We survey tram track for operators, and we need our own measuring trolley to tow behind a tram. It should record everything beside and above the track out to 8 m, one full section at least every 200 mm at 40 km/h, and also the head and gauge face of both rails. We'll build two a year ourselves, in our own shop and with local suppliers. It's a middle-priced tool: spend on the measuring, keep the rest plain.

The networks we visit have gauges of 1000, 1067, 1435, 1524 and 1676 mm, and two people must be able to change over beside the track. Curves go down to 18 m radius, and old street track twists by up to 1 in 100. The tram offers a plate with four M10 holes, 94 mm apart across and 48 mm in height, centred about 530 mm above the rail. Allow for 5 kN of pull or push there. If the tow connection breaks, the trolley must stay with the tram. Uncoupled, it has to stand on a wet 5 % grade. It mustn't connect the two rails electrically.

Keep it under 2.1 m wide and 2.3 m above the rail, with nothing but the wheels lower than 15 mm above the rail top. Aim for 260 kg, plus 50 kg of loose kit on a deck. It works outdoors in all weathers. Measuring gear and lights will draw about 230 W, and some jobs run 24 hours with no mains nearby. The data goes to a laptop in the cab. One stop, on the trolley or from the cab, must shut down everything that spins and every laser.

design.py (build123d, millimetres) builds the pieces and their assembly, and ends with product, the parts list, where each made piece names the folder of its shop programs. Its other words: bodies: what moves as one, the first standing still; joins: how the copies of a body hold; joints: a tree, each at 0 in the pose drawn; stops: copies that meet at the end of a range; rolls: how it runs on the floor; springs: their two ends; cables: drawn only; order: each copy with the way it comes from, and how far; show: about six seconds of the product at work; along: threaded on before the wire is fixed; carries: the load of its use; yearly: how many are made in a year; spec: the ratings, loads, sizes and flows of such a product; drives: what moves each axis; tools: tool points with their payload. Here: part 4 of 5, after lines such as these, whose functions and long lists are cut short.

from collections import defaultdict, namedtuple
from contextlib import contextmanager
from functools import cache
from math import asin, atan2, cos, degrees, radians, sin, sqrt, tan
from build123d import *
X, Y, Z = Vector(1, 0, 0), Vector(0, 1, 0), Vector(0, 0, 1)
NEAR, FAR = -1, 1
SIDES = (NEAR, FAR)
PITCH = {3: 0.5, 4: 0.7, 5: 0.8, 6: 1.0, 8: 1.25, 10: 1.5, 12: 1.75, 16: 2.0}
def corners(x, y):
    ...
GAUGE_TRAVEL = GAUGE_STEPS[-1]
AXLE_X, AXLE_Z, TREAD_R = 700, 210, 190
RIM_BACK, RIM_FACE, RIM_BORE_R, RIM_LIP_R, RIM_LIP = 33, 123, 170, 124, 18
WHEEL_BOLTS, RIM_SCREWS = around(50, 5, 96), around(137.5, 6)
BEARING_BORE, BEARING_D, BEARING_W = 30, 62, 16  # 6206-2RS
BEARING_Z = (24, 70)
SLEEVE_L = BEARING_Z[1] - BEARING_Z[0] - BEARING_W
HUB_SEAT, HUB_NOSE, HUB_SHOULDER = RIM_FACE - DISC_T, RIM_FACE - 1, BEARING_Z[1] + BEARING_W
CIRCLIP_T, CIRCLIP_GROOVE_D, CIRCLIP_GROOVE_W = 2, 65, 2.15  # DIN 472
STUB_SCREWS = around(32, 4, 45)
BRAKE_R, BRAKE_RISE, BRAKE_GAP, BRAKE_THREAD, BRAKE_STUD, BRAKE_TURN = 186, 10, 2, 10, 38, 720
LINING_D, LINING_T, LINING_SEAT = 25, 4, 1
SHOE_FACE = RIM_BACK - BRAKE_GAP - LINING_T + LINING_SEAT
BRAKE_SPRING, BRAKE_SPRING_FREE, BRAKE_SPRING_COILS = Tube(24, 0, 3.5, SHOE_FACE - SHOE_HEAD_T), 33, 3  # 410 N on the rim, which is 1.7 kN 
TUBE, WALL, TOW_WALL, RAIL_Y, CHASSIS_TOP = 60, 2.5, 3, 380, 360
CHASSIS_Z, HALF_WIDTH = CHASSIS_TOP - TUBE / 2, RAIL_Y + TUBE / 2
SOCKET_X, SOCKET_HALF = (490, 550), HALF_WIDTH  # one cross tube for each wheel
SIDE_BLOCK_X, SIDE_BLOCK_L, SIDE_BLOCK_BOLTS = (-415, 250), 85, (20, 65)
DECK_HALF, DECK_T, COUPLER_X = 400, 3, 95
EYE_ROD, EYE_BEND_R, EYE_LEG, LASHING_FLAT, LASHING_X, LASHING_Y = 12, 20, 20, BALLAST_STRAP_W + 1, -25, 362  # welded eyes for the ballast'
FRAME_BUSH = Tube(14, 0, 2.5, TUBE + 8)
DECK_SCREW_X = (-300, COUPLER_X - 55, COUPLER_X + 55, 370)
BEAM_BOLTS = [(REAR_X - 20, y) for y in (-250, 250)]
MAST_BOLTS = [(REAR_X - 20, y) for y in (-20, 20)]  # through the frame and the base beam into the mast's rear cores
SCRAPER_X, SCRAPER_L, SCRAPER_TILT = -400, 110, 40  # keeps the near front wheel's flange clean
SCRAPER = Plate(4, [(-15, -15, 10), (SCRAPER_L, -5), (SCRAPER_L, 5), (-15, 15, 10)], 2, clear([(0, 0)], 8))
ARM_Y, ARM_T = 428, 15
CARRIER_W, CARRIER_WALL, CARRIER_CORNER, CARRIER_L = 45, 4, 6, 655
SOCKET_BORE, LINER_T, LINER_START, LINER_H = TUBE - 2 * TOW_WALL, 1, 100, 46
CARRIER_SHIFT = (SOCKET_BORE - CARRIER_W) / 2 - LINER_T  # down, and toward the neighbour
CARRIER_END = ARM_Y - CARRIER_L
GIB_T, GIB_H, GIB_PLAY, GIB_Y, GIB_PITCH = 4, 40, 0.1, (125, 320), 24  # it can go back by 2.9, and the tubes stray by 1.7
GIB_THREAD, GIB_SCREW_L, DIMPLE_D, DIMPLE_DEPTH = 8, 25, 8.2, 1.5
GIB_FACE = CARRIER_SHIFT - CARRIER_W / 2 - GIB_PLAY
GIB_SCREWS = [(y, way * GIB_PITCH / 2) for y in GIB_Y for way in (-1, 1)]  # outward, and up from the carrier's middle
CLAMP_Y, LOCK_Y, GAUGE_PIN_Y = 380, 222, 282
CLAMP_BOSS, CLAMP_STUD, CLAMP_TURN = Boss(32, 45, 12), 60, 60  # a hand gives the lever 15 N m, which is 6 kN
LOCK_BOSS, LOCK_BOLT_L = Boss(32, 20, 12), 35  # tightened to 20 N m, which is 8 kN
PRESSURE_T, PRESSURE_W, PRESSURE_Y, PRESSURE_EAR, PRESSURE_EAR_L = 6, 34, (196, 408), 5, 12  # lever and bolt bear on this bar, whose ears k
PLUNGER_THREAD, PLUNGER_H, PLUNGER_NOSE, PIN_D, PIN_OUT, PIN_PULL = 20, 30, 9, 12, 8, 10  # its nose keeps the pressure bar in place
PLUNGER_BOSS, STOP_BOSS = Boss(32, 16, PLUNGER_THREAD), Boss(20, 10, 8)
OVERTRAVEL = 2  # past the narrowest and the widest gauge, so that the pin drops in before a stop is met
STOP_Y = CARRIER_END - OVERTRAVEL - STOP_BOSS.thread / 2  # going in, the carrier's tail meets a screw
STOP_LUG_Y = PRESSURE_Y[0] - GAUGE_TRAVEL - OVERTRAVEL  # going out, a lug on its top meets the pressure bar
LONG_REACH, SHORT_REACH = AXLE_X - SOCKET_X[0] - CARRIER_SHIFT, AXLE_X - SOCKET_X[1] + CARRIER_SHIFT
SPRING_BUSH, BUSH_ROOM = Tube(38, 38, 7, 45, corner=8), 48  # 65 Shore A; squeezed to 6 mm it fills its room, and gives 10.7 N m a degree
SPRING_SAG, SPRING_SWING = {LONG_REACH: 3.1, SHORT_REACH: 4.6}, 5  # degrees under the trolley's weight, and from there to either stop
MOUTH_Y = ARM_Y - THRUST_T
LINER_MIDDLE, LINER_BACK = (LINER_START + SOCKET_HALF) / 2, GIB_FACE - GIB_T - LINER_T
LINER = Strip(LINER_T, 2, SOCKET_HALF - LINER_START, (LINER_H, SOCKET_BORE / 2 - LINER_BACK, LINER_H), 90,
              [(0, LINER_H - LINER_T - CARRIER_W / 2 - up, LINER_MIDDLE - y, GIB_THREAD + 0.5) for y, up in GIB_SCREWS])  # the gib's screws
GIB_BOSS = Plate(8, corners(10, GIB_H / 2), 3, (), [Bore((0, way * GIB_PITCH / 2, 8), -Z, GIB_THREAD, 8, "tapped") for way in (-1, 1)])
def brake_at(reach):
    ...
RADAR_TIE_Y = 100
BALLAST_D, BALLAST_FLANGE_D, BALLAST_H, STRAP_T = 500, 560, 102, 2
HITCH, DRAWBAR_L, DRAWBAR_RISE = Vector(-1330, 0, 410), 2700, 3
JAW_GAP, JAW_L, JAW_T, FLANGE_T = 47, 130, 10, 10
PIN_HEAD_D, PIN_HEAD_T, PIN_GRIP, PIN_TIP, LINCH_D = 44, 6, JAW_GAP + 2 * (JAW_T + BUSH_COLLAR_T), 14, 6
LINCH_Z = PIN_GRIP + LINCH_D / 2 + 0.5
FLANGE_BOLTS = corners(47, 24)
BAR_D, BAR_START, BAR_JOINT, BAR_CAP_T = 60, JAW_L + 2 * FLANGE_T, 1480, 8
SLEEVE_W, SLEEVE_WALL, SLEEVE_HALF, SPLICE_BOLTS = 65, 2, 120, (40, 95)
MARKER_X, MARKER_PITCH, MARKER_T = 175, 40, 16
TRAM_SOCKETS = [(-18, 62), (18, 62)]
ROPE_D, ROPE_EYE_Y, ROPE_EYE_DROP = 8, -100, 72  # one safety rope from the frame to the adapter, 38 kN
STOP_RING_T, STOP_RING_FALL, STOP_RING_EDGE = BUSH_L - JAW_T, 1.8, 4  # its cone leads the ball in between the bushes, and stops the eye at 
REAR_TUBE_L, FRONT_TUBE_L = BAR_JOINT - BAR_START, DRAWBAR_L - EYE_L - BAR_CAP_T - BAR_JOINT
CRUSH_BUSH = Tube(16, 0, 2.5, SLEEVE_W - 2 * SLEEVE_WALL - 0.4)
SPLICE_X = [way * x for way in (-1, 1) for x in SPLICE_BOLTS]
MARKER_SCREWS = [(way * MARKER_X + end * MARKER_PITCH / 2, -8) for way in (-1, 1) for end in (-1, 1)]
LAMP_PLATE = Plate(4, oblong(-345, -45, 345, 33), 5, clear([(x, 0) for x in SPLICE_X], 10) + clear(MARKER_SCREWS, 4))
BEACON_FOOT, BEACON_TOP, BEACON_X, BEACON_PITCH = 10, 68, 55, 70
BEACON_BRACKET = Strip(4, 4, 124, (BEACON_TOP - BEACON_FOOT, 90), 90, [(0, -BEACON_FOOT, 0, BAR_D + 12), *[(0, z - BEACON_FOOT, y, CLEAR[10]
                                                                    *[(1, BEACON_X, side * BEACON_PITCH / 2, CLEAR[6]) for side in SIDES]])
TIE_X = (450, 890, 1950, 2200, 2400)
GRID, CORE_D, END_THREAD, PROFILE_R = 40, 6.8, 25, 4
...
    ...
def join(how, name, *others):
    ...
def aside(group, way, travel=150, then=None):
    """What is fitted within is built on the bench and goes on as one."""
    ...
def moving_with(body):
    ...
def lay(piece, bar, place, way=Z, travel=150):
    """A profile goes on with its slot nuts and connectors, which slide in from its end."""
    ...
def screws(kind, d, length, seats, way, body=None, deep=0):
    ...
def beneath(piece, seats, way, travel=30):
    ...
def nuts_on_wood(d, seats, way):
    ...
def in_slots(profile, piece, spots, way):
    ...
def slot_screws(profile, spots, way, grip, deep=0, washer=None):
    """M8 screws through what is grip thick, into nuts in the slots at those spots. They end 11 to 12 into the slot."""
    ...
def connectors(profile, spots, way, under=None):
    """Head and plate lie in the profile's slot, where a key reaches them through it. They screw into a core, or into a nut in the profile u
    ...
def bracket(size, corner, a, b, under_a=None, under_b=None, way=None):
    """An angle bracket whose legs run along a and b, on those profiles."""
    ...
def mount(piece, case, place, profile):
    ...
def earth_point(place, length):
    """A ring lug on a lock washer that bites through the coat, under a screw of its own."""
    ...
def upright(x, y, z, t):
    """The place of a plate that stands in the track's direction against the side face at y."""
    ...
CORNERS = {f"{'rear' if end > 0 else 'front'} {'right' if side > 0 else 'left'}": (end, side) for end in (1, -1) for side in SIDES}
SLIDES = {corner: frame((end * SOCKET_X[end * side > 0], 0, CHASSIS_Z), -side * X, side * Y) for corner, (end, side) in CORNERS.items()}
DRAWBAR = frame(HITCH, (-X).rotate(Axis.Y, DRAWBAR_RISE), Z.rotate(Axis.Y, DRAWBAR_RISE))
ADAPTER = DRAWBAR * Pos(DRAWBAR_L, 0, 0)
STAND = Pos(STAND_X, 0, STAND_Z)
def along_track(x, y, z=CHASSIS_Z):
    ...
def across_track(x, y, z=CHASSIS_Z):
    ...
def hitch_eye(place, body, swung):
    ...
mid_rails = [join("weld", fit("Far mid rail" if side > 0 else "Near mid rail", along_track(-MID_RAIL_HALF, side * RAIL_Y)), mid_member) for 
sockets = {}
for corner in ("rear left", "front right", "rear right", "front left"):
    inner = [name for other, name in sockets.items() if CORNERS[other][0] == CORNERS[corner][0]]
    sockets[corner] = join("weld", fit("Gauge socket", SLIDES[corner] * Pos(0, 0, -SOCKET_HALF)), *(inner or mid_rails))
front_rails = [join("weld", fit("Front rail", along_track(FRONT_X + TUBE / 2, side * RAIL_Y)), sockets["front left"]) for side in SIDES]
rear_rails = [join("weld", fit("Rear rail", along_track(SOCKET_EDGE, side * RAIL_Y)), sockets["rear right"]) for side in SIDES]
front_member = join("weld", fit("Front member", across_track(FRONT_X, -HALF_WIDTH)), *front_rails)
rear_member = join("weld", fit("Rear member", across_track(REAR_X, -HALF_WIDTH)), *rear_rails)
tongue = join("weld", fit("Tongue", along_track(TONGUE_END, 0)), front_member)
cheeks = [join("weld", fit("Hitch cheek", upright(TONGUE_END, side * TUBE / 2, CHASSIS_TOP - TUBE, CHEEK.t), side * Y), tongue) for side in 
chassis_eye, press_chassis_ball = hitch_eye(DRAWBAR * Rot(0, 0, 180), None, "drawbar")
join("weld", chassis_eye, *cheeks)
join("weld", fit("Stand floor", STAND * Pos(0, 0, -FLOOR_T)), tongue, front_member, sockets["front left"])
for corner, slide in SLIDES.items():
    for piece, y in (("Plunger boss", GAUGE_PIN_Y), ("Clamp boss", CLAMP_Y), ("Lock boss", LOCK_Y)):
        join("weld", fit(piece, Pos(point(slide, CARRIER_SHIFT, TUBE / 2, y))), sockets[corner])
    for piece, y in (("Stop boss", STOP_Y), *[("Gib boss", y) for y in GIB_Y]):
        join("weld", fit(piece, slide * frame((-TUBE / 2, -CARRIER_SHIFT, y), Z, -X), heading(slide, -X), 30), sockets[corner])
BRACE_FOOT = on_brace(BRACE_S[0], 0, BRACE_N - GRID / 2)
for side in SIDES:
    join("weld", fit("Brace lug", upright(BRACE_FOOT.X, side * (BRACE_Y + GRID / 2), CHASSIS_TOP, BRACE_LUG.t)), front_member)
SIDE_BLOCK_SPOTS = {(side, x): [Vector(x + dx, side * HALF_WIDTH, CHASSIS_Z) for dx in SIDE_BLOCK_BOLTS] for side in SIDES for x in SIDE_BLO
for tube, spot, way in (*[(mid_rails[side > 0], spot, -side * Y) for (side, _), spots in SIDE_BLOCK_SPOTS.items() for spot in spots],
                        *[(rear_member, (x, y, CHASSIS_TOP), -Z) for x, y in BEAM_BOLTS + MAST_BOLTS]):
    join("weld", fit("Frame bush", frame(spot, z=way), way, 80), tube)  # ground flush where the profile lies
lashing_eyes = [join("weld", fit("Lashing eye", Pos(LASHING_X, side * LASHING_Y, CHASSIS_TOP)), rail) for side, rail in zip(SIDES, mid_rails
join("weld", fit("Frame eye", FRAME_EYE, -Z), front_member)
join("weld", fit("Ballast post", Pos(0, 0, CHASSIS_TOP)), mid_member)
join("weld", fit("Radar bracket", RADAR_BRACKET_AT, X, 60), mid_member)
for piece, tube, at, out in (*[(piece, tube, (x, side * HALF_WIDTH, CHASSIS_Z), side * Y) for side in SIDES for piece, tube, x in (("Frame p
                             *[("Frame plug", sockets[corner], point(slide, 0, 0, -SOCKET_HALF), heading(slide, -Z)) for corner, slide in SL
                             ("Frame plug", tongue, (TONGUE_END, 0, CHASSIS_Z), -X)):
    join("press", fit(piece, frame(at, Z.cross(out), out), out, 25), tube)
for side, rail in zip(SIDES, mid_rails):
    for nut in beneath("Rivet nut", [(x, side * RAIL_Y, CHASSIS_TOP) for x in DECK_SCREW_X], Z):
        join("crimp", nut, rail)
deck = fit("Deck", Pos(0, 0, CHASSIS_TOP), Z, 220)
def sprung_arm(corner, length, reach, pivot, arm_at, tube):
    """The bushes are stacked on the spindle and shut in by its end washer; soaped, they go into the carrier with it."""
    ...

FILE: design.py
for corner, (end, side) in CORNERS.items():
    slide, out, carrier, wheel = SLIDES[corner], side * Y, f"{corner} carrier", f"{corner} wheel"
    sprung, pivot, gib_side = end < 0, slide * Pos(CARRIER_SHIFT, -CARRIER_SHIFT, 0), heading(slide, -X)
    arm = f"{corner} arm" if sprung else carrier
    length, reach = ("Short", SHORT_REACH) if end * side > 0 else ("Long", LONG_REACH)
    arm_at = frame(point(pivot, 0, 0, ARM_Y + ARM_T * (end * side > 0)), end * X, -end * Y)
    gib_at, carrier_top = slide * frame((GIB_FACE, -CARRIER_SHIFT, 0), Z, -X), frame(point(pivot, 0, CARRIER_W / 2, 0), side * X)
    fit("Socket liner", slide * frame((LINER_BACK, -SOCKET_BORE / 2, LINER_MIDDLE), -Y, X), out, LINER.width + 20)
    fit("Gib", gib_at, out, LINER.width + 20)
    screws("Set", GIB_THREAD, GIB_SCREW_L, [point(gib_at, y, up, GIB_T - DIMPLE_DEPTH + GIB_SCREW_L) for y, up in GIB_SCREWS], gib_side)
    beneath("Gib nut", [point(gib_at, y, up, GIB_FACE + TUBE / 2 + GIB_BOSS.t) for y, up in GIB_SCREWS], gib_side)
    with aside(f"{corner} carrier with its arm", out, CARRIER_L + 30):
        tube = fit("Front carrier" if sprung else "Rear carrier", pivot * Pos(0, 0, CARRIER_END), out, body=carrier)
        stop_lug = join("weld", fit("Stop lug", carrier_top * Pos(0, STOP_LUG_Y, 0), Z, 20, carrier), tube)
        if sprung:
            spindle, spring_bush, bump_stop = sprung_arm(corner, length, reach, pivot, arm_at, tube)
        else:
            arm_plate = join("weld", fit(f"{length} rear arm", arm_at, out, body=arm), tube)
        pressure_bar = fit("Pressure bar", carrier_top * Pos(0, GAUGE_PIN_Y, 0), Z, 30)
    stop_screw, = screws("Cap", STOP_BOSS.thread, 30, [point(slide, -TUBE / 2 - STOP_BOSS.height, -CARRIER_SHIFT, STOP_Y)], gib_side)
    pin_at = point(slide, CARRIER_SHIFT, TUBE / 2, GAUGE_PIN_Y)
    clamp_at, lock_at = (point(carrier_top, 0, y, PRESSURE_T) for y in (CLAMP_Y, LOCK_Y))
    plunger = step([copy_of("Plunger body", Pos(pin_at)), copy_of("Gauge pin", Pos(pin_at), f"{corner} pin")], Z, 40)
    lever = fit("Clamp lever", frame(clamp_at, -end * X), Z, 70, f"{corner} lever")
    with aside(f"{corner} lock bolt with its nut", Z, 70), moving_with(f"{corner} bolt"):
        bolt = fit("Lock bolt", Pos(lock_at + LOCK_BOLT_L * Z))
        fit("Jam nut", Pos(point(slide, CARRIER_SHIFT, TUBE / 2 + LOCK_BOSS.height, LOCK_Y)), -Z, 70)
    if not sprung:
        x, z = brake_at(reach)
        shoe_at = frame(point(pivot, 0, z, ARM_Y + ARM_T) + x * X, X, out)
        brake_spring = fit("Brake spring", shoe_at, out, 40, carrier)
        with aside(f"{corner} brake shoe with its lining", out, 80), moving_with(f"{corner} shoe"):
            shoe = fit("Brake shoe", shoe_at, out)
            lining = join("glue", fit("Brake lining", shoe_at * Pos(0, 0, SHOE_FACE - LINING_SEAT), out, 20), shoe)
        fit("Washer M10", frame(point(shoe_at, 0, 0, -ARM_T), z=-out), -out, 40, carrier)
        knob_at = point(shoe_at, 0, 0, -ARM_T - WASHER[10][2])
        fit("Brake knob", frame(knob_at, X, -out), -out, 40, f"{corner} knob")
    axle = frame((end * AXLE_X, side * (ARM_Y + ARM_T), AXLE_Z), X, out)
    fit("Stub axle", axle, out, 30, arm)
    screws("Cap", 10, 25, [point(axle, x, y, -ARM_T) for x, y in STUB_SCREWS], -out, arm)
    with aside(f"{corner} hub", out, 130):
        hub = fit("Hub", axle, out, body=wheel)
        for z in BEARING_Z[::-1]:
            join("press", step([copy_of("Bearing outer ring", axle * Pos(0, 0, z), wheel), copy_of("Bearing inner ring", axle * Pos(0, 0, z), arm)], -out, 90)[0], hub)
            if z > BEARING_Z[0]:
                fit("Outer sleeve", axle * Pos(0, 0, z - SLEEVE_L), -out, 80, wheel)
                fit("Inner sleeve", axle * Pos(0, 0, z - SLEEVE_L), -out, 80, arm)
        join("snap", fit("Circlip", axle * Pos(0, 0, BEARING_Z[0] - CIRCLIP_T), -out, 20, wheel), hub)
    fit("Washer M20", axle * Pos(0, 0, HUB_SHOULDER), out, 60, arm)
    fit("Lock nut M20", axle * Pos(0, 0, HUB_SHOULDER + WASHER[20][2]), out, 60, arm)
    with aside(f"{corner} rim on its disc", out, 130):
        rim = fit("Wheel rim", axle, out, body=wheel)
        step([copy_of("Rim sleeve", axle * Pos(x, y, RIM_LIP_Z), wheel) for x, y in RIM_SCREWS], -out, 90)
        fit("Wheel disc", axle * Pos(0, 0, HUB_SEAT), out, 30, wheel)
        screws("Sunk", 6, 25, [point(axle, x, y, RIM_FACE) for x, y in RIM_SCREWS], out, wheel)
    screws("Sunk", 10, 25, [point(axle, x, y, RIM_FACE) for x, y in WHEEL_BOLTS], out, wheel)
    join("press", fit("Hub cap", axle * Pos(0, 0, HUB_NOSE), out, 20, wheel), hub)
    wheels.append([wheel, rim])
    # The gauge is set with the wheel jacked clear of the rail.
    # Lever and bolt can be screwed right out; their range is the sixth of a turn that frees the carrier
    joints += [{"name": f"{corner} pin", "type": "slide", "on": "chassis", "moves": f"{corner} pin", "at": pin_at, "axis": Z, "range": [0, PIN_PULL]},
               *[{"name": f"{corner} {name}", "type": "screw", "on": "chassis", "moves": f"{corner} {body}", "at": at, "axis": Z, "pitch": PITCH[12], "range": [0, CLAMP_TURN]}
                 for name, body, at in (("clamp", "lever", clamp_at), ("lock", "bolt", lock_at))],
               {"name": f"{corner} gauge", "type": "slide", "on": "chassis", "moves": carrier, "at": pivot.position, "axis": out, "range": [-OVERTRAVEL, GAUGE_TRAVEL + OVERTRAVEL],
                "after": {f"{corner} pin": PIN_PULL, f"{corner} clamp": CLAMP_TURN, f"{corner} lock": CLAMP_TURN}, "holds_by": [pressure_bar, tube]}]
    if sprung:
        joints.append({"name": f"{corner} spring", "type": "hinge", "on": carrier, "moves": arm, "at": point(pivot, 0, 0, MOUTH_Y - BUSH_ROOM / 2), "axis": Y,
                       "range": [-SPRING_SWING, SPRING_SWING], "flexes": spring_bush, "holds_by": [spring_bush, spindle]})
        stops += [{"joint": f"{corner} spring", "at": way * SPRING_SWING, "between": bump_stop} for way in (-1, 1)]
    else:
        # Two turns of the knob let the shoe go, with 1 mm to spare; a knob that works loose can only put the brake on
        joints += [{"name": f"{corner} shoe", "type": "slide", "on": carrier, "moves": f"{corner} shoe", "at": shoe_at.position, "axis": out, "range": [0, BRAKE_GAP], "after": {f"{corner} brake": BRAKE_TURN}},
                   {"name": f"{corner} brake", "type": "screw", "on": f"{corner} shoe", "moves": f"{corner} knob", "at": knob_at, "axis": -out, "pitch": PITCH[BRAKE_THREAD], "range": [0, BRAKE_TURN]}]
        stops += [{"joint": f"{corner} shoe", "at": at, "between": pair} for at, pair in ((0, [shoe, arm_plate]), (BRAKE_GAP, [lining, rim]))]
        springs.append({"copy": brake_spring, "from": [carrier, shoe_at.position], "to": [f"{corner} shoe", point(shoe_at, 0, 0, BRAKE_SPRING.length)]})
    joints.append({"name": wheel, "type": "hinge", "on": arm, "moves": wheel, "at": point(axle, 0, 0, sum(BEARING_Z) / 2 + BEARING_W / 2), "axis": Y})
    stops += [{"joint": f"{corner} gauge", "at": at, "between": pair} for at, pair in ((-OVERTRAVEL, [tube, stop_screw]), (GAUGE_TRAVEL + OVERTRAVEL, [stop_lug, pressure_bar]))]
    stops += [{"joint": f"{corner} pin", "at": at, "between": plunger} for at in (0, PIN_PULL)]
    stops += [{"joint": f"{corner} {name}", "at": 0, "between": [screw, pressure_bar]} for name, screw in (("clamp", lever), ("lock", bolt))]

# Side blocks, deck and ballast
side_blocks = {}
for (side, x), spots in SIDE_BLOCK_SPOTS.items():
    side_blocks[side, x] = lay("Side block", SIDE_BLOCK, along_track(x, side * (HALF_WIDTH + GRID), CHASSIS_Z + GRID / 2), side * Y)
    slot_screws(side_blocks[side, x], spots, -side * Y, FRAME_BUSH.length)
SCRAPER_AT = frame((SCRAPER_X, -HALF_WIDTH - SIDE_BLOCK.w, CHASSIS_Z), (-X).rotate(Axis.Y, -SCRAPER_TILT), -Y)
fit("Flange scraper", SCRAPER_AT, -Y, 30)
slot_screws(side_blocks[NEAR, SIDE_BLOCK_X[0]], [SCRAPER_AT.position], -Y, SCRAPER.t)
DECK_Z = CHASSIS_TOP + DECK_T
COUPLER_AT = Pos(COUPLER_X, -RAIL_Y, DECK_Z)
coupler_screws = [point(COUPLER_AT, x, y, 4) for x, y in COUPLER.holes]
screws("Button", 6, 16, [(x, side * RAIL_Y, DECK_Z) for x in DECK_SCREW_X for side in SIDES if side > 0 or abs(x - COUPLER_X) > COUPLER.length], Z)
fit("Data coupler", COUPLER_AT)
screws("Button", 6, 20, coupler_screws, Z)
ballast = [fit("Ballast wheel", Pos(0, 0, DECK_Z + k * BALLAST_H) * Rot(0, 0, 30 * k), Z, 220) for k in range(2)]
joins += [[ballast[0], deck, "rests"], [ballast[1], ballast[0], "rests"]]
tie_on("Ballast strap", frame((LASHING_X, 0, DECK_Z), Y), lashing_eyes)
for x, y, turn, pile in ((-135, -50, 70, ("Brown sling", "Red sling")), (138, -115, 15, ("Red sling",)), (138, 45, 10, ("Brown sling", "Grey sling"))):
    under = ballast[1]
    for k, sling in enumerate(pile):
        under = join("rests", fit(sling, Pos(x, y, DECK_Z + 2 * BALLAST_H + k * SLING_T) * Rot(0, 0, turn)), under)

# Generator stand
posts = {}
FRAME_LUG = earth_point(STAND * Pos(*EARTH_STUD, 0) * Rot(0, 0, 180), 12)
beneath("Lock nut M6", [point(STAND, *EARTH_STUD, -FLOOR_T)], -Z)
for side in SIDES:
    posts["front", side] = lay("Front post", FRONT_POST, STAND * Pos(GRID - STAND_HALF, side * (STAND_Y - 20), 0))
    posts["rear", side] = lay("Rear post", REAR_POST, STAND * Pos(STAND_HALF - 20, side * (STAND_Y - 20), 0))
screws("Button", 8, 20, [point(STAND, x, y, -FLOOR_T) for x, y in POST_CORES], -Z)
PANEL = upright(STAND_X, -STAND_Y, STAND_Z, PLY)
with aside("near panel with lamp and outlet", Z, 420):
    fit("Near panel", PANEL, -Y)
    fit("Marker lamp", PANEL * Pos(*PANEL_MARKER, PLY), -Y)
    step([copy_of(piece, PANEL * Pos(*PANEL_SOCKET, PLY)) for piece in ("Outlet body", "Outlet plug")], -Y, 100)
    screws("Button", 4, 20, [point(PANEL, x, z, 0) for x, z in PANEL_SCREWS], Y)
fit("Far panel", upright(STAND_X, STAND_Y, STAND_Z, PLY), Z, 420)
for side in SIDES:
    for end in ("front", "rear"):
        slot_screws(posts[end, side], [point(STAND, x, side * STAND_Y, z) for x, z in PANEL_BOLTS if (x > 0) == (end == "rear")], side * Y, PLY, washer="Washer M8")
    bracket(80, point(STAND, STAND_HALF - 20, side * (STAND_Y + PLY), 0), side * Y, Z)
    slot_screws(posts["rear", side], [point(STAND, STAND_HALF - 20, side * STAND_Y, 60)], side * Y, PLY + BRACKET_T, washer="Washer M8")
screws("Button", 8, 18, [point(STAND, x, y, BRACKET_T) for x, y in STAND_BRACKET_HOLES], Z)
beneath("Lock nut M8", [point(STAND, x, y, -FLOOR_T) for x, y in STAND_BRACKET_HOLES], -Z)
fit("End panel", STAND * frame((STAND_HALF, 0, 0), Y, X), Z, 420)
for side in SIDES:
    slot_screws(posts["rear", side], [point(STAND, STAND_HALF, y, z) for y, z in END_PANEL_BOLTS if y * side > 0], X, PLY, washer="Washer M8")
shelf = fit("Shelf", STAND * Pos(0, 0, STAND_H))
beneath("Washer M8", [point(STAND, x, y, STAND_H + PLY) for x, y in SHELF_BOLTS], Z)
screws("Button", 8, 30, [point(STAND, x, y, STAND_H + PLY + WASHER[8][2]) for x, y in SHELF_BOLTS], Z)
GENERATOR = STAND * Pos(GENERATOR_X, 0, STAND_H + PLY)
for piece, bolts in (("Front chock", FRONT_CHOCK_BOLTS), ("Rear chock", REAR_CHOCK_BOLTS)):
    fit(piece, GENERATOR, Z, 40)
    screws("Sunk", 8, 40, [point(GENERATOR, x, y, PLY) for x, y in bolts], Z)
    nuts_on_wood(8, [point(GENERATOR, x, y, -PLY) for x, y in bolts], -Z)
eye_bolt = fit("Eye bolt", GENERATOR * Pos(STRAP_EYE_X, 0, PLY), Z, 60)
nuts_on_wood(10, [point(GENERATOR, STRAP_EYE_X, 0, -PLY)], -Z)
strap_anchor = fit("Strap anchor", GENERATOR * frame(ANCHOR_BEND, Z, -X), X, 40)
screws("Button", 8, 30, [point(STAND, STAND_HALF + PLY + ANCHOR_T, y, z) for y, z in ANCHOR_BOLTS], X)
nuts_on_wood(8, [point(STAND, STAND_HALF, y, z) for y, z in ANCHOR_BOLTS], -X)
generator = step([*[copy_of(f"Generator {part}", GENERATOR) for part in ("frame", "cover", "plate")],
                  *[copy_of("Generator hub", GENERATOR * frame((GENERATOR_WHEEL[0], side * (GENERATOR_W / 2 - 2), GENERATOR_WHEEL[1]), z=side * Y)) for side in SIDES]], Z, 150)
join("rests", generator[0], shelf)
tie_on("Generator strap", GENERATOR, [generator[0], eye_bolt, strap_anchor])
join("press", fit("Mains plug", GENERATOR * Pos(GENERATOR_PLUG), Z, 50), generator[0])  # a hand plugs it in, and the socket's lid hooks over it

# Mast
base_beam = lay("Base beam", BASE_BEAM, across_track(MAST_X, -BASE_HALF, CHASSIS_TOP + GRID))
slot_screws(base_beam, [(x, y, CHASSIS_TOP) for x, y in BEAM_BOLTS], -Z, FRAME_BUSH.length)
mast = lay("Mast", MAST, Pos(MAST_X, 0, MAST_FOOT))
# Four screws draw the mast's cores down on the beam, the rear two through the frame
screws("Cap", 8, 170, [(x, y, CHASSIS_TOP - FRAME_BUSH.length) for x, y in MAST_BOLTS], -Z)
beneath("Washer M8", [(x - GRID, y, CHASSIS_TOP) for x, y in MAST_BOLTS], -Z)
screws("Cap", 8, 100, [(x - GRID, y, CHASSIS_TOP - WASHER[8][2]) for x, y in MAST_BOLTS], -Z)
for side in SIDES:
    bracket(160, (MAST_X - 20, side * GRID, MAST_FOOT), side * Y, Z, base_beam, mast)
    fit("Foot gusset", upright(MAST_X, side * GRID, MAST_FOOT, PLATE_T), side * Y)
    slot_screws(mast, [(MAST_X + x, side * GRID, MAST_FOOT + z) for x, z in FOOT_GUSSET_BOLTS], side * Y, PLATE_T)
LOW_UP = Z.rotate(Axis.Y, NOSE_TILT)
LOW_AXIS = (-X).rotate(Axis.Y, NOSE_TILT)
NOSE_CENTRE = Vector(NOSE[0], 0, NOSE[1])
nose_block = lay("Nose block", NOSE_BLOCK, frame(NOSE_CENTRE - GRID * Y, LOW_UP, Y), LOW_UP)
for side in SIDES:
    screws("Button", 8, 30, [(MAST_X + x, side * (GRID + PLATE_T), MAST_FOOT + z) for x, z in NOSE_BOLTS], side * Y)
head_beam = lay("Head beam", HEAD_BEAM, along_track(HEAD_X + GRID, 0, HEAD_Z))
for side in SIDES:
    fit("Head gusset", upright(MAST_X, side * GRID, HEAD_GUSSET_Z, PLATE_T), side * Y)
    for profile in (mast, head_beam):
        slot_screws(profile, [(MAST_X + x, side * GRID, HEAD_GUSSET_Z + z) for x, z in HEAD_GUSSET_BOLTS if (HEAD_GUSSET_Z + z > MAST_TOP) == (profile == head_beam)], side * Y, PLATE_T)
cross_beam = lay("Cross beam", CROSS_BEAM, across_track(HEAD_X, -CROSS_HALF, HEAD_Z), -X)
connectors(cross_beam, [(HEAD_X + GRID, y, HEAD_Z + z) for y, z in CORES], -X)
rear_arm = lay("Rear arm", REAR_ARM, along_track(MAST_BACK, 0, REAR_ARM_Z), X)
connectors(mast, [(MAST_BACK, y, REAR_ARM_Z) for y in (-20, 20)], -X)

# Braces and struts
braces = {}
for side in SIDES:
    y = side * BRACE_Y
    with aside(f"{'far' if side > 0 else 'near'} brace with its strut", -X, 65, then=MAST_TOP * Z - 300 * X):
        braces[side] = brace = lay("Brace", BRACE, frame(BRACE_FOOT + y * Y, N, S))
        connectors(brace, [on_brace(STRUT_S, y, BRACE_N - GRID)], N)
        strut = lay("Strut", STRUT, frame(on_brace(STRUT_S, y, BRACE_N - GRID), S, -N), -N, 40)
    slot_screws(brace, [BRACE_FOOT + S * s + side * (BRACE_Y + GRID / 2) * Y for s in LUG_BOLTS], side * Y, BRACE_LUG.t)
    for place, profiles in ((frame((HEAD_X - GRID, y, MAST_TOP), -Z, -X), (cross_beam, brace)), (frame((MAST_FRONT, y, MAST_FOOT), -X, Z), (base_beam, strut))):
        fit("Brace strap", place, heading(place, Z), 60)
        for k, (start, way, inward) in enumerate(strip_legs(BRACE_STRAP)):
            slot_screws(profiles[k], [point(place, start + way * along) for leg, along, *_ in BRACE_STRAP.holes if leg == k], heading(place, inward), BRACE_STRAP.t)

# Scanners
SCANNERS = {}


def scanner(name, place, way):
    spindle = place * Pos(0, SCANNER_AXIS, 0)
    housing, _, mirror = step([copy_of("Scanner housing", place), copy_of("Scanner window", place), copy_of("Scanner mirror", spindle, f"{name} mirror")], way, 220)
    joints.append({"name": f"{name} mirror", "type": "hinge", "on": "chassis", "moves": f"{name} mirror", "at": point(spindle, 0, 0, SCANNER_BASE), "axis": heading(place, Z)})
    drives.append({"joint": f"{name} mirror", "by": [housing, mirror], "rated": 0.02, "peak": 0.05, "speed": 75 * 360, "brake": False})
    SCANNERS[name] = place
    return place


def scanner_back_screws(place, grip, length):
    screws("Cap", 6, length, [point(place, x, -grip, z) for x, z in SCANNER_BACK_HOLES], heading(place, -Y))


LOW_PLATE_AT = frame(NOSE_CENTRE + LOW_UP * GRID - LOW_AXIS * LOW_SCANNER_BACK, Y, LOW_UP)
fit("Low scanner plate", LOW_PLATE_AT, LOW_UP)
in_slots(nose_block, "Slot nut", [point(LOW_PLATE_AT, x, y, 0) for x, y in LOW_PLATE_BOLTS], LOW_UP)
screws("Sunk", 8, 22, [point(LOW_PLATE_AT, x, y, LOW_PLATE.t) for x, y in LOW_PLATE_BOLTS], LOW_UP)
scanner_back_screws(scanner("low", frame(point(LOW_PLATE_AT, 0, 0, LOW_PLATE.t), -Y, LOW_AXIS), LOW_UP), LOW_PLATE.t, 20)

spacer = lay("Cheek spacer", CHEEK_SPACER, across_track(HEAD_END + GRID / 2, -SCANNER_W / 2, HEAD_Z), X)
connectors(spacer, [(HEAD_END, y, HEAD_Z + z) for y, z in CORES[::2]], X)
spacer = lay("Cheek spacer", CHEEK_SPACER, frame((REAR_ARM_END - GRID, -SCANNER_W / 2, REAR_ARM_Z + GRID), Z, Y))
connectors(spacer, [(REAR_ARM_END - GRID + x, y, REAR_ARM_Z + GRID / 2) for y, x in CORES[::2]], Z, rear_arm)
HEAD_CAMERA = frame((CHEEK_AT[0] + HEAD_CAMERA_AT[0], SCANNER_W / 2 + PLATE_T, CHEEK_AT[1] + HEAD_CAMERA_AT[1]), -X, Y)
fit("Scanner cheek", upright(CHEEK_AT[0], -SCANNER_W / 2, CHEEK_AT[1], PLATE_T), -Y)
fit("Scanner cheek", upright(CHEEK_AT[0], SCANNER_W / 2, CHEEK_AT[1], PLATE_T), Y)
for side in SIDES:
    screws("Button", 8, 30, [(CHEEK_AT[0] + x, side * (SCANNER_W / 2 + PLATE_T), CHEEK_AT[1] + z) for x, z in CHEEK_BOLTS], side * Y)
fit("Head camera", HEAD_CAMERA, Y)
screws("Cap", 6, 20, [point(HEAD_CAMERA, at[0], 0, -PLATE_T) for at, *_ in HEAD_CAMERA_BORES], -Y)
for name, way in (("lower", -1), ("upper", 1)):
    scanner(name, frame((REAR_SCANNER_X, 0, REAR_SCANNER_Z + way), way * Y, X), X)
for side in SIDES:
    screws("Button", 6, 20, [(CHEEK_AT[0] + x, side * (SCANNER_W / 2 + PLATE_T), CHEEK_AT[1] + z) for x, z in CHEEK_SCREWS], side * Y)

TAIL_LAMPS = {side: frame((HEAD_X + GRID, side * TAIL_LAMP_Y, HEAD_Z - 20), Y, X) for side in SIDES}
for place in TAIL_LAMPS.values():
    fit("Tail lamp", place, X, 40)
    slot_screws(cross_beam, [point(place, way * TAIL_LAMP_PITCH / 2, 0, 0) for way in (-1, 1)], X, 4)
yoke_beam = lay("Yoke beam", YOKE_BEAM, across_track(HEAD_X, YOKE_END, HEAD_TOP + GRID))
connectors(yoke_beam, [(x, y, HEAD_TOP) for x, y in YOKE_BOLTS], Z, cross_beam)
boom = lay("Boom", BOOM, along_track(BOOM_X[0], BOOM_Y, BOOM_Z))
for way in (-1, 1):
    bracket(80, (HEAD_X + way * GRID, BOOM_Y - 20, BOOM_Z - GRID), way * X, -Z, boom, yoke_beam)
OUTRIGGER_Z = BOOM_Z + GRID - OUTRIGGER.h / 2
SIDE_BRACKET_AT = frame((SIDE_BRACKET_X, OUTRIGGER_BEND_Y, OUTRIGGER_Z - OUTRIGGER.h / 2), Y, -Z)
with aside("outrigger with its scanner", -Y, 200):
    fit("Side scanner bracket", SIDE_BRACKET_AT)
    outriggers = [lay("Outrigger", OUTRIGGER, frame((x, BOOM_Y - GRID, OUTRIGGER_Z), X, -Y)) for x in OUTRIGGER_X]
    for outrigger, x in zip(outriggers, OUTRIGGER_X):
        slot_screws(outrigger, [point(SIDE_BRACKET_AT, -y, x - SIDE_BRACKET_X, 0) for y in SIDE_BRACKET_BOLTS], -Z, SIDE_BRACKET.t)
    _, slope, inward = strip_legs(SIDE_BRACKET)[1]
    place = SIDE_BRACKET_AT * frame(slope * SIDE_SCANNER_DROP + inward * SIDE_BRACKET.t + Y * (SIDE_SCANNER_X - SIDE_BRACKET_X), -slope, Y)
    scanner_back_screws(scanner("side", place, heading(place, Y)), SIDE_BRACKET.t, 16)
connectors(boom, [(x, BOOM_Y - GRID, BOOM_Z + z) for x in OUTRIGGER_X for z in (-20, 20)], Y)
bracket(40, (OUTRIGGER_X[0] - GRID / 2, BOOM_Y - GRID, BOOM_Z + 20), -X, -Y, boom, outriggers[0])

# Antenna, lamps and units on the mast
ANTENNA = Pos(ANTENNA_X, 0, HEAD_TOP + PLATE_T)
with aside("antenna on its plate", Z):
    fit("Antenna plate", ANTENNA * Pos(0, 0, -PLATE_T))
    fit("Antenna", ANTENNA)
    screws("Sunk", 10, 25, [point(ANTENNA, 0, 0, -PLATE_T)], -Z)
slot_screws(head_beam, [point(ANTENNA, x, y, -PLATE_T) for x, y in ANTENNA_BOLTS], Z, PLATE_T)
for x, y in ROOF_POSTS:
    fit("Roof post", Pos(ROOF_X + x, y, HEAD_TOP))
fit("Roof", Pos(ROOF_X, 0, HEAD_TOP + ROOF_POST.length))
slot_screws(head_beam, [(ROOF_X + x, y, HEAD_TOP) for x, y in ROOF_POSTS], Z, ROOF_POST.length + ROOF.t)

REAR_CAMERA_AT = mount("Rear camera", REAR_CAMERA, frame((MAST_BACK, 0, REAR_CAMERA_Z), -Z, X), mast)
CAMERA = mount("Mast camera", MAST_CAMERA, frame((MAST_BACK, 0, CAMERA_Z), Z, X), mast)
for z in FLOOD_Z:
    fit("Lamp yoke", frame((MAST_BACK, -FLOOD_W / 2 - LAMP_YOKE.t, z), -X, Y), X)
    slot_screws(mast, [(MAST_BACK, y, z) for y in (-20, 20)], X, LAMP_YOKE.t)
FLOODS = [Pos(MAST_BACK + FLOOD_REACH, 0, z) * Rot(0, tilt, 0) for z, tilt in zip(FLOOD_Z, FLOOD_TILT)]
for place in FLOODS:
    step([copy_of("Floodlight", place), copy_of("Floodlight glass", place)], X, 150)
    for side in SIDES:
        screws("Cap", 6, 16, [point(place, 0, side * (FLOOD_W / 2 + LAMP_YOKE.t), 0)], side * Y)
JUNCTION = mount("Junction box", JUNCTION_BOX, frame((MAST_X, -GRID, JUNCTION_Z), Z, -Y), mast)
SWITCH = mount("Network switch", NETWORK_SWITCH, frame((MAST_X, -GRID, SWITCH_BOX_Z), Z, -Y), mast)
CONNECTOR_AT = Vector(609, -68, 1205)
step([copy_of("Cable connector", frame(CONNECTOR_AT, X, way * Z)) for way in (1, -1)], -Y, 80)
CONTROLLER, GYROSCOPE = (frame((MAST_X + x, GRID + PLATE_T, GYRO_PLATE_Z + z), -X, Y) for x, z in (CONTROLLER_AT, GYRO_AT))
with aside("controller and gyroscope on their plate", Y):
    fit("Gyroscope plate", upright(MAST_X, GRID, GYRO_PLATE_Z, PLATE_T), Y)
    for piece, place in (("Controller", CONTROLLER), ("Gyroscope", GYROSCOPE)):
        fit(piece, place, Y)
        screws("Button", 6, 20, [point(place, x, y, -PLATE_T) for x, y in UNIT_SCREWS], -Y)
slot_screws(mast, [(MAST_X + x, GRID, GYRO_PLATE_Z + z) for x, z in GYRO_PLATE_BOLTS], Y, PLATE_T)

# Rail heads. Each follows the gauge on a slider. Two screws pass through it into guide nuts in a slot of the base beam, so that it stays captive
# and square when they are eased; a pin finds each gauge, and nuts locked in that slot end the travel
HEADS, SHOCKS = {}, {}
RAIL_SLIDES = {NEAR: "left rail head", FAR: "right rail head"}
for side in (FAR, NEAR):
    out, plate_top, level, body = side * Y, RAIL_PLATE_Z + PLATE_T, SLIDER_Z[side], RAIL_SLIDES[side]
    ends = [Vector(MAST_BACK, -side * y, level) for y in (SLIDER_CLAMPS[0] - GAUGE_TRAVEL - (NUT_L + GUIDE_NUT_L) / 2, SLIDER_CLAMPS[1] + (NUT_L + GUIDE_NUT_L) / 2)]
    end_nuts = [fit("Slot nut", frame(end, Y, X), end.Y * Y, BASE_HALF + NUT_L - abs(end.Y), then=600 * X) for end in ends]
    screws("Set", 8, 8, [end + (8 - SLOT_DEPTH) * X for end in ends], X)
    seat = frame((RAIL_HEAD_X, side * RAIL_HEAD_Y, RAIL_PLATE_Z), side * X)
    HEADS[side] = head = seat * HOUSING_SEAT.location.inverse()
    SHOCKS[side] = shock = Pos(SHOCK_AT[0], side * SHOCK_AT[1], plate_top)
    inward, hood, slider_back = heading(head, Z), frame((RAIL_HEAD_X, side * HOOD_Y, plate_top), side * X), frame((MAST_BACK + RAIL_SLIDER.w, 0, level), -out, X)
    with moving_with(body):
        slider = lay("Rail slider", RAIL_SLIDER, frame((MAST_BACK + GRID, side * BASE_HALF, level), X, -out), X)
        clamp_nuts = in_slots(base_beam, "Guide nut", [(MAST_BACK, -side * y, level) for y in SLIDER_CLAMPS], X)
        slider_plate = fit("Slider plate", slider_back, X, 40)
        screws("Cap", 8, 100, [point(slider_back, y, 0, PLATE_T) for y in SLIDER_CLAMPS], X)
        pin_at = point(slider_back, SLIDER_PIN_Y, 0, PLATE_T)
        pin = fit("Locating pin", frame(pin_at, z=X), X, LOCATING_L + 10, f"{body} pin")
        post = lay("Drop post", DROP_POST, Pos(POST_X, side * POST_Y, POST_Z[0]), X)
        connectors(post, [(POST_X - GRID, side * POST_Y, level)], X, slider)
        bracket(80, (POST_X - GRID, side * POST_Y, level + GRID / 2 - SLIDER_RELIEF), -X, Z, None, post, way=Z)
        slot_screws(slider, [(POST_X - GRID - reach, side * POST_Y, level + GRID / 2) for reach in BRACKET_HOLES[80]], Z, BRACKET_T - SLIDER_RELIEF)
        bracket(40, (POST_X + GRID, side * POST_Y, plate_top), X, Z, None, post)
        bracket(40, (POST_X - 20, side * (POST_Y + GRID / 2), plate_top), out, Z, None, post)
        slot_screws(post, [(POST_X + x, side * (POST_Y + GRID / 2), POST_SCREW_Z) for x in (-20, 20)], out, 0, washer="Washer M8")
        with aside(f"{body} on its plate", X, 250):
            housing = fit("Rail head housing" if side > 0 else "Near head housing", head)
            join("glue", fit("Filter glass", head * frame((side * WINDOW_X, 0, OPTIC_Z), X, Y), heading(head, -Y), 20), housing)  # bedded in silicone
            fit("Line laser", head * Pos(*handed(side, LASER_AT), HOUSING_FLOOR), inward, 60)
            fit("Profile camera", head * Pos(*handed(side, CAMERA_AT), HOUSING_FLOOR) * Rot(0, 0, side * CAMERA_TILT), inward, 60)
            beneath("Sealing washer M4", [point(head, side * x, y, 0) for x, y in OPTIC_SCREWS], -inward)
            screws("Button", 4, 12, [point(head, side * x, y, -SEALING_WASHER[4][2]) for x, y in OPTIC_SCREWS], -inward)
            fit("Cover seal", head * Pos(0, 0, HOUSING_D - CORD_GROOVE_DEPTH + CORD_D / 2), inward, 20)
            fit("Rail head cover", head * frame((0, 0, HOUSING_D + HEAD_COVER.t * (side < 0)), side * X, side * Z), inward, 20)
            screws("Button", 4, 12, [point(head, x, y, HOUSING_D + HEAD_COVER.t) for x, y in COVER_SCREWS], inward)
            fit("Gland M12", head * Pos(*handed(side, HEAD_GLAND_AT), HOUSING_D + HEAD_COVER.t), inward, 20)
            fit("Far rail plate" if side > 0 else "Near rail plate", Pos(seat.position), Z, 30)
            screws("Sunk", 5, 16, [point(seat, x, y, PLATE_T) for x, y in HOUSING_SCREWS], Z)
            fit("Shock sensor", shock, Z, 40)
            screws("Button", 5, 12, [point(shock, x, y, 4) for x, y in SHOCK_SENSOR.holes], Z)
        screws("Button", 8, 12, [(x, side * y, plate_top + BRACKET_T) for x, y in RAIL_PLATE_BRACKETS], Z)
        with aside(f"{body}'s hood", out, 220):
            fit("Rail head hood", hood)
            for way in (-1, 1):
                wall = hood * hood_end(way)
                fit("Hood stiffener", wall * Pos(0, 0, -way * HOOD_WALL - HOOD_STIFFENER.t * (way > 0)), heading(wall, -way * Z), 30)
                screws("Button", 4, 8, [point(wall, x, y, 0) for x, y in HOOD_END_SCREWS], heading(wall, way * Z))
        screws("Button", 5, 12, [(x, side * y, plate_top + HOOD_ROOF) for x, y in HOOD_SCREWS], Z)
    # The slider's two screws are eased before it moves; they have no joints of their own
    joints += [{"name": body, "type": "slide", "on": "chassis", "moves": body, "at": (MAST_BACK, 0, level), "axis": out, "range": [0, GAUGE_TRAVEL],
                "after": {f"rear {body.split()[0]} gauge": GAUGE_TRAVEL, f"{body} pin": LOCATING_PULL}, "holds_by": [slider, base_beam]},
               {"name": f"{body} pin", "type": "slide", "on": body, "moves": f"{body} pin", "at": pin_at, "axis": X, "range": [0, LOCATING_L], "comes_out": True}]
    stops.append({"joint": f"{body} pin", "at": 0, "between": [pin, slider_plate]})
    stops += [{"joint": body, "at": at, "between": [clamp, nut]} for at, clamp, nut in zip((GAUGE_TRAVEL, 0), clamp_nuts, end_nuts)]

# Electronics box on the braces
BAR_N = BRACE_N + GRID / 2
with aside("lower box bar with its stops", N):
    lower_bar = lay("Lower box bar", LOWER_BOX_BAR, frame(on_brace(BOX_BAR_S[0], -BOX_BAR_HALF, BAR_N), N, Y))
    for side in SIDES:
        fit("Box stop", frame(on_brace(BOX_BAR_S[0], side * BOX_STOP_Y, BRACE_N + GRID), S, N), N)
    connectors(lower_bar, [on_brace(BOX_BAR_S[0], side * BOX_STOP_Y, BRACE_N + GRID) for side in SIDES], -N)
upper_bar = lay("Upper box bar", UPPER_BOX_BAR, frame(on_brace(BOX_BAR_S[1], -BOX_BAR_HALF, BAR_N), N, Y), N)
DISTRIBUTORS = {}
for side, brace in braces.items():
    connectors(lower_bar, [on_brace(BOX_BAR_S[0], side * BRACE_Y, BRACE_N)], N, brace)
    bracket(40, on_brace(BOX_BAR_S[1], side * (BRACE_Y + GRID / 2), BRACE_N), side * Y, -N, upper_bar, brace)
    DISTRIBUTORS[side] = mount("Distributor", DISTRIBUTOR, frame(on_brace(DISTRIBUTOR_S[side], side * BRACE_Y, BRACE_N), S, N), brace)
TERMINALS = [mount("Terminal box", TERMINAL_BOX, frame(on_brace(s, BRACE_Y + GRID / 2, BRACE_N - GRID / 2 - TERMINAL_DROP), S, Y), braces[FAR]) for s in TERMINAL_S]
RCD_AT = mount("Residual current switch", RCD, frame(on_brace(RCD_S, -BRACE_Y, BRACE_N), S, N), braces[NEAR])
BOX = frame(on_brace(BOX_S, 0, BRACE_N + GRID), S, N)
TRAY_AT = BOX * Pos(0, 0, BOX_BOSS)
BOARD = TRAY_AT * Pos(UNIT_X, BOARD_Y, STANDOFF_H)
fit("Box base", BOX, N)
slot_screws(upper_bar, [point(BOX, x, y, 0) for x, y in BOX_BOLTS], N, BOX_WALL, washer="Sealing washer M8")
UNITS = {}
with aside("tray with its units", N, 160):
    tray = fit("Tray", TRAY_AT, N)
    for name in step([copy_of("Standoff", TRAY_AT * Pos(UNIT_X + x, BOARD_Y + y, 0)) for x, y in BOARD_HOLES], -N, 20):
        join("press", name, tray)
    TRAY_LUG = earth_point(TRAY_AT * Pos(*TRAY_EARTH, TRAY_T) * Rot(0, 0, -90), 8)
    fit("Trigger board", BOARD, N, 40)
    screws("Cap", 3, 6, [point(BOARD, x, y, BOARD_T) for x, y in BOARD_HOLES], N)
    for piece, unit, y in (("Circuit breaker", BREAKER, BREAKER_Y), ("Buffer battery", BATTERY, BATTERY_Y), ("Power supply", SUPPLY, SUPPLY_Y)):
        UNITS[piece] = TRAY_AT * Pos(UNIT_X, y, TRAY_T)
        fit(piece, UNITS[piece], N)
        screws("Button", 4, 10, [point(UNITS[piece], x, y, 4) for x, y in unit.holes], N)
screws("Button", 5, 16, [point(TRAY_AT, x, y, TRAY_T) for x, y in TRAY_SCREWS], N)
step([copy_of("Gland M16", BOX * frame((-BOX_L / 2, y, GLAND_Z), z=-X)) for y in GLAND_Y], -S, 30)
fit("Vent plug", BOX * frame(VENT_AT, z=-X), -S, 150)
for piece, x in zip(("Key switch", "Stop button"), SWITCH_X):
    fit(piece, BOX * frame((x, BOX_W / 2, SWITCH_Z), X, Y), Y, 60)
    fit("Switch nut", BOX * frame((x, BOX_W / 2 - BOX_WALL, SWITCH_Z), X, -Y), -Y, 50)
fit("Box lid", BOX * frame((0, 0, BOX_H + LID_H), X, -Z), N, 100)
screws("Cap", 6, 25, [point(BOX, x, y, BOX_H + LID_SEAT) for x, y in LID_SCREWS], N, deep=LID_H)

# What holds the harness
COIL_HOLDER = frame(on_brace(COIL_AT.dot(S), -BRACE_Y - GRID / 2, BRACE_N - GRID / 2), S, -Y)
fit("Coil holder", COIL_HOLDER, -Y, 40)
slot_screws(braces[NEAR], [point(COIL_HOLDER, COIL_HOLDER_SCREW, 0, 0)], -Y, 4)
for side, brace in braces.items():
    for s in BRACE_TIE_S:
        tie_on("Far brace tie" if side > 0 else "Near brace tie", frame(on_brace(s, side * BRACE_Y, BRACE_N - GRID / 2), N, S), [brace])
tie_on("Frame tie", frame((sum(SOCKET_X) / 2, RADAR_TIE_Y, CHASSIS_Z), X, -Y), [sockets["rear left"], sockets["rear right"]])
for z in MAST_TIE_Z:
    tie_on("Mast tie", Pos(MAST_X, 0, z), [mast])

# Drawbar and coupler adapter
AHEAD, UP, LEFT = (heading(DRAWBAR, way) for way in (X, Z, Y))


def on_bar(x, way=1):
    return DRAWBAR * frame((x, 0, 0), Y, way * X)


def crush_bushes(tube, way):
    """Welded in and ground flush: the splice's bolts draw the sleeve onto them."""
    for x in SPLICE_BOLTS:
        join("weld", fit("Crush bush", DRAWBAR * frame((BAR_JOINT + way * x, -CRUSH_BUSH.length / 2, 0), X, Y), LEFT, 80, "drawbar"), tube)


def clevis(place, body, name, back, rope_eye=None):
    faces = {way: place * frame((0, 0, way * (JAW_GAP / 2 + JAW_T)), X, way * Z) for way in (1, -1)}
    with aside(f"{name} clevis", AHEAD, 120):
        flange = fit(back, place * frame((JAW_L, 0, 0), Y, X), AHEAD, body=body)
        jaws = {way: join("weld", fit("Clevis jaw", face * Pos(0, 0, -JAW_T), -AHEAD, 60, body), flange) for way, face in faces.items()}
        join("weld", fit("Pin keeper", faces[1], UP, 30, body), jaws[1])
        if rope_eye:
            join("weld", fit("Rope eye", rope_eye, -AHEAD, 60, body), flange)
        for way, face in faces.items():
            bush = join("press", fit("Hitch bush", face, way * UP, 40, body), jaws[way])
            join("press", fit("Stop ring", face * Pos(0, 0, -JAW_T) * Rot(180, 0, 0), -way * UP, STOP_RING_T + 2, body, then=-80 * AHEAD), bush)
    pin = fit("Hitch pin", place * Pos(0, 0, PIN_GRIP / 2), UP, 110, body)
    join("clamp", fit("Linch pin", place * Pos(0, 0, PIN_GRIP / 2 - LINCH_Z), LEFT, 50, body), pin)


clevis(DRAWBAR, "drawbar", "trolley", "Clevis flange")
with aside("rear half of the drawbar", AHEAD):
    flange = fit("Tube flange", on_bar(JAW_L + FLANGE_T), AHEAD, body="drawbar")
    rear_tube = join("weld", fit("Rear tube", on_bar(BAR_JOINT, -1), AHEAD, body="drawbar"), flange)
    crush_bushes(rear_tube, -1)
BEACON = DRAWBAR * Pos(BAR_START + BEACON_X, 0, BEACON_TOP)
with aside("beacon on its bracket", UP, 100):
    fit("Beacon bracket", DRAWBAR * frame((BAR_START, 0, BEACON_TOP), Z, X), UP, body="drawbar")
    step([copy_of(piece, BEACON, "drawbar") for piece in ("Beacon base", "Beacon dome")], UP, 60)
    screws("Button", 6, 16, [point(BEACON, at) - UP * BEACON_BRACKET.t for at, *_ in BEACON_BORES], -UP, "drawbar")
screws("Cap", 10, 40, [point(DRAWBAR, JAW_L, y, z) for y, z in FLANGE_BOLTS], -AHEAD, "drawbar")
step([copy_of("Lock nut M10", DRAWBAR * frame((BAR_START + BEACON_BRACKET.t * (z > 0), y, z), Z, X), "drawbar") for y, z in FLANGE_BOLTS], AHEAD, 30)
fit("Splice sleeve", on_bar(BAR_JOINT - SLEEVE_HALF), AHEAD, 160, "drawbar")
with aside("front half of the drawbar", AHEAD, 160):
    front_tube = fit("Front tube", on_bar(BAR_JOINT), AHEAD, body="drawbar")
    crush_bushes(front_tube, 1)
    cap = join("weld", fit("Tube cap", on_bar(BAR_JOINT + FRONT_TUBE_L), AHEAD, body="drawbar"), front_tube)
    bar_eye, press_bar_ball = hitch_eye(ADAPTER * Rot(0, 180, 0), "drawbar", "adapter")  # lip up, so that the bar's weight holds the bearing in its seat
    join("weld", bar_eye, cap)
    press_bar_ball()
for side in SIDES:
    place = DRAWBAR * frame((BAR_JOINT, side * SLEEVE_W / 2, 0), -side * X, side * Y)
    with aside(f"{'left' if side > 0 else 'right'} marker lamps", side * LEFT, 60):
        fit("Lamp plate", place, side * LEFT, body="drawbar")
        step([copy_of("Marker lamp", place * Pos(way * MARKER_X, MARKER_SCREWS[0][1], LAMP_PLATE.t), "drawbar") for way in (-1, 1)], side * LEFT, 40)
        screws("Button", 4, 12, [point(place, x, y, 0) for x, y in MARKER_SCREWS], -side * LEFT, "drawbar")
SPLICE_Y = SLEEVE_W / 2 + LAMP_PLATE.t
screws("Cap", 10, 90, [point(DRAWBAR, BAR_JOINT + x, SPLICE_Y, 0) for x in SPLICE_X], LEFT, "drawbar")
step([copy_of("Lock nut M10", DRAWBAR * frame((BAR_JOINT + x, -SPLICE_Y, 0), X, -Y), "drawbar") for x in SPLICE_X], -LEFT, 30)
ADAPTER_EYE = ADAPTER * frame((JAW_L, 0, -ROPE_EYE_DROP), Y, -X)
clevis(ADAPTER, "adapter", "tram", "Adapter flange", ADAPTER_EYE)
TRAM_PLUGS = [ADAPTER * frame((JAW_L, y, z), Y, -X) for y, z in TRAM_SOCKETS]
step([copy_of("Tram socket", place, "adapter") for place in TRAM_PLUGS], -AHEAD, 25)
for x in TIE_X:
    tie_on("Cable tie", on_bar(x), [rear_tube if x < BAR_JOINT else front_tube], "drawbar")
HITCH_RANGE = {"tilt": [-10, 10], "lean": [-10, 10]}
joints += [{"name": "trolley hitch", "type": "ball", "on": "chassis", "moves": "drawbar", "at": HITCH, "axis": UP, "range": {**HITCH_RANGE, "turn": [-30, 30]}, "holds_by": "load"},
           {"name": "tram hitch", "type": "ball", "on": "drawbar", "moves": "adapter", "at": ADAPTER.position, "axis": UP, "range": {**HITCH_RANGE, "turn": [-35, 35]}, "holds_by": "load"}]


# ---------------------------------------------------------------- cables

def run(*route, body="chassis", bend=150):
    """A cable's way along the corners of a route; each corner is rounded over `bend` at most."""
    route = [Vector(p) for p in route]
    legs = [b - a for a, b in zip(route, route[1:])]
    turns = [0, *(tan(radians(a.get_angle(b) / 2)) + 0.1 for a, b in zip(legs, legs[1:])), 0]
    way = [(route[0], legs[0])]
    for k, corner in enumerate(route[1:-1]):
        reach = min(bend, *(legs[i].length * turns[k + 1] / (turns[i] + turns[i + 1]) for i in (k, k + 1)))
        way += [(corner - legs[k].normalized() * reach, legs[k]), (corner + legs[k + 1].normalized() * reach, legs[k + 1])]
    way.append((route[-1], legs[-1]))
    return [[body, at, along.normalized()] for k, (at, along) in enumerate(way) if k == 0 or (at - way[k - 1][0]).length > 2]


def cable(d, finish, *runs):
    """Between two runs the cable hangs free."""
    return {"d": d, "finish": finish, "through": [stop for part in runs for stop in part]}


def lead(d, finish, *route, body="chassis"):
    return cable(d, finish, run(*route, body=body))


def out_of(place, socket, stub=40):
    at, way = socket
    return [point(place, Vector(at) + way * (PLUG_L + reach)) for reach in (0, stub)]


def into(place, socket, stub=40):
    return out_of(place, socket, stub)[::-1]


def within(place, *route):
    return [point(place, p) for p in route]


def up_brace(*route):
    return [on_brace(*p) for p in route]


def coil(place, a, b, quarters, rise):
    """Spare length, wound from the place's -y side toward +x; the turns differ as a hand lays them."""
    return [point(place, x * (1 + 0.07 * sin(2.3 * k)), y * (1 + 0.07 * cos(1.9 * k)), k * rise / 4) for k, (x, y) in zip(range(quarters), corners(a, b) * quarters)]


def from_box(k, d, finish, inside, *outside):
    """Straight through a gland; inside is in the box's coordinates."""
    inner, outer, stub = ((x - BOX_L / 2, GLAND_Y[k], GLAND_Z) for x in (8, -25, -85 - 12 * k))
    return cable(d, finish, run(*within(BOX, *inside, inner)), run(*within(BOX, outer, stub), *outside))


def on_board(name, z=0, dx=0):
    x, y = BOARD_PLUGS[name]
    return (UNIT_X + x + dx, BOARD_Y + y, BOX_BOSS + STANDOFF_H + BOARD_T + HEADER_H + z)


def unit_port(name, case, k, stub):
    return out_of(UNITS[name], case.sockets[k], stub)


def to_switch(k, *route):
    """Ports count from the bottom; the leads to the middle ports swing out further."""
    return [*route, *into(SWITCH, NETWORK_SWITCH.sockets[k], 48 + 16 * min(k + 1, 7 - k))]


def from_junction(k, stub=40):
    return out_of(JUNCTION, JUNCTION_BOX.sockets[k], stub)


def to_controller(k, stub, *route):
    return [*route, *into(CONTROLLER, CONTROLLER_PLUGS[k], stub)]


def from_distributor(side, k, stub=35):
    return out_of(DISTRIBUTORS[side], DISTRIBUTOR.sockets[k], stub)


def to_scanner(name, plug, stub=45):
    return into(SCANNERS[name], SCANNER_PLUGS[plug], stub)


def to_tail_lamp(side):
    return into(TAIL_LAMPS[side], TAIL_LAMP_PLUG, 70)


def to_hitch(lane, *route):
    """From the near brace round the stand to the loop over the trolley hitch."""
    return run(*route, (-1075, -235 - 9 * lane, 555 + 14 * lane), (-1160, -110, 490 + 12 * lane), (-1195, 24 - 16 * lane, 480), (-1225, 24 - 16 * lane, 540))


def along_bar(y, *ends):
    """Past the beacon, then on top of the tube under the ties."""
    side = 1 if y > 0 else -1
    wave = [(x + dx, y, 38) for x in TIE_X if x < ends[0][0] for dx in (-45, 45)]
    return run(*within(DRAWBAR, (70, side * 60 + y, 120), (120, side * 72 + y, 50), (280, side * 72 + y, 45), *wave, *ends), body="drawbar")


def to_tram(k):
    """The slack hangs beside the hitch."""
    y, z = TRAM_SOCKETS[k]
    wide = 5 * y
    return run(*within(ADAPTER, (-40, wide, -200), (70, wide, -200), (10, wide, z), (10, y, z)), point(TRAM_PLUGS[k], 0, 0, TRAM_SOCKET_L), body="adapter")


def from_rail_head(side, *route):
    """A loop rides on the slider; from there the lead swings to the base beam, as far at the widest gauge as at the narrowest."""
    x, y = handed(side, HEAD_GLAND_AT)
    return cable(5, BLUE_LEAD, run(*within(HEADS[side], (side * (LASER_AT[0] - 9), y, OPTIC_Z), (x, y, OPTIC_Z), (x, y, HOUSING_D)), body=RAIL_SLIDES[side]),
                 run(*within(HEADS[side], (x, y, 76), (x, y, 112)), (995, side * 285, 75), (975, side * 262, 330), (975, side * 105, 330), (960, side * 100, 460), (910, side * 105, 460), body=RAIL_SLIDES[side]),
                 run((780, side * 255, 462), (690, side * 235, 470), *route))


def from_shock_sensor(side, *route):
    return cable(5, BLACK_LEAD, run(*out_of(SHOCKS[side], SHOCK_SENSOR.sockets[0]), (990, side * 295, 315), (990, side * 118, 315), (975, side * 115, 472), (920, side * 120, 472), body=RAIL_SLIDES[side]),
                 run((785, side * 268, 478), (720, side * 255, 482), *route))


def to_panel_switch(pole, x, across):
    """From one pole of the board's plug to a terminal of the key switch or the stop button."""
    dx = (2.5 - pole) * HEADER_PITCH
    return lead(3, "yellow plastic", *within(BOX, on_board("stop", 0, dx), on_board("stop", 26, dx), (x + across, 90, 68), (x + across, 90, SWITCH_Z), (x + across, SWITCH_BACK, SWITCH_Z)))


def marker_end(side, way, end, dz=0):
    x, y, z = BAR_JOINT + way * MARKER_X + end * 33, side * (SLEEVE_W / 2 + LAMP_PLATE.t + 5), MARKER_SCREWS[0][1]
    return [(x, y, z), (x + end * 25, y, z), (x + end * 28, y + side * 3, 60 + dz)]


def bar_lead(d, finish, *route):
    return lead(d, finish, *within(DRAWBAR, *route), body="drawbar")


BLACK_LEAD, GREY_LEAD, BLUE_LEAD, PALE_LEAD, EARTH, ROPE = "black rubber", "#77797c plastic", "#1f86d8 plastic", "#c9c6c4 plastic", "green-yellow plastic", "steel"
COUPLER_ENDS = {way: within(COUPLER_AT, (way * COUPLER_L / 2, 0, COUPLER_Z), (way * 130, 0, COUPLER_Z)) for way in (-1, 1)}
OUTLET_AT = PANEL * Pos(*PANEL_SOCKET, PLY)
ROPE_BEARS = EYE_LEG + EYE_BEND_R - (EYE_ROD + ROPE_D) / 2 - 1
ROPE_UNDER = -(BAR_D + ROPE_D) / 2 - 0.2
SWITCH_BACK = BOX_W / 2 - SWITCH_DEPTH
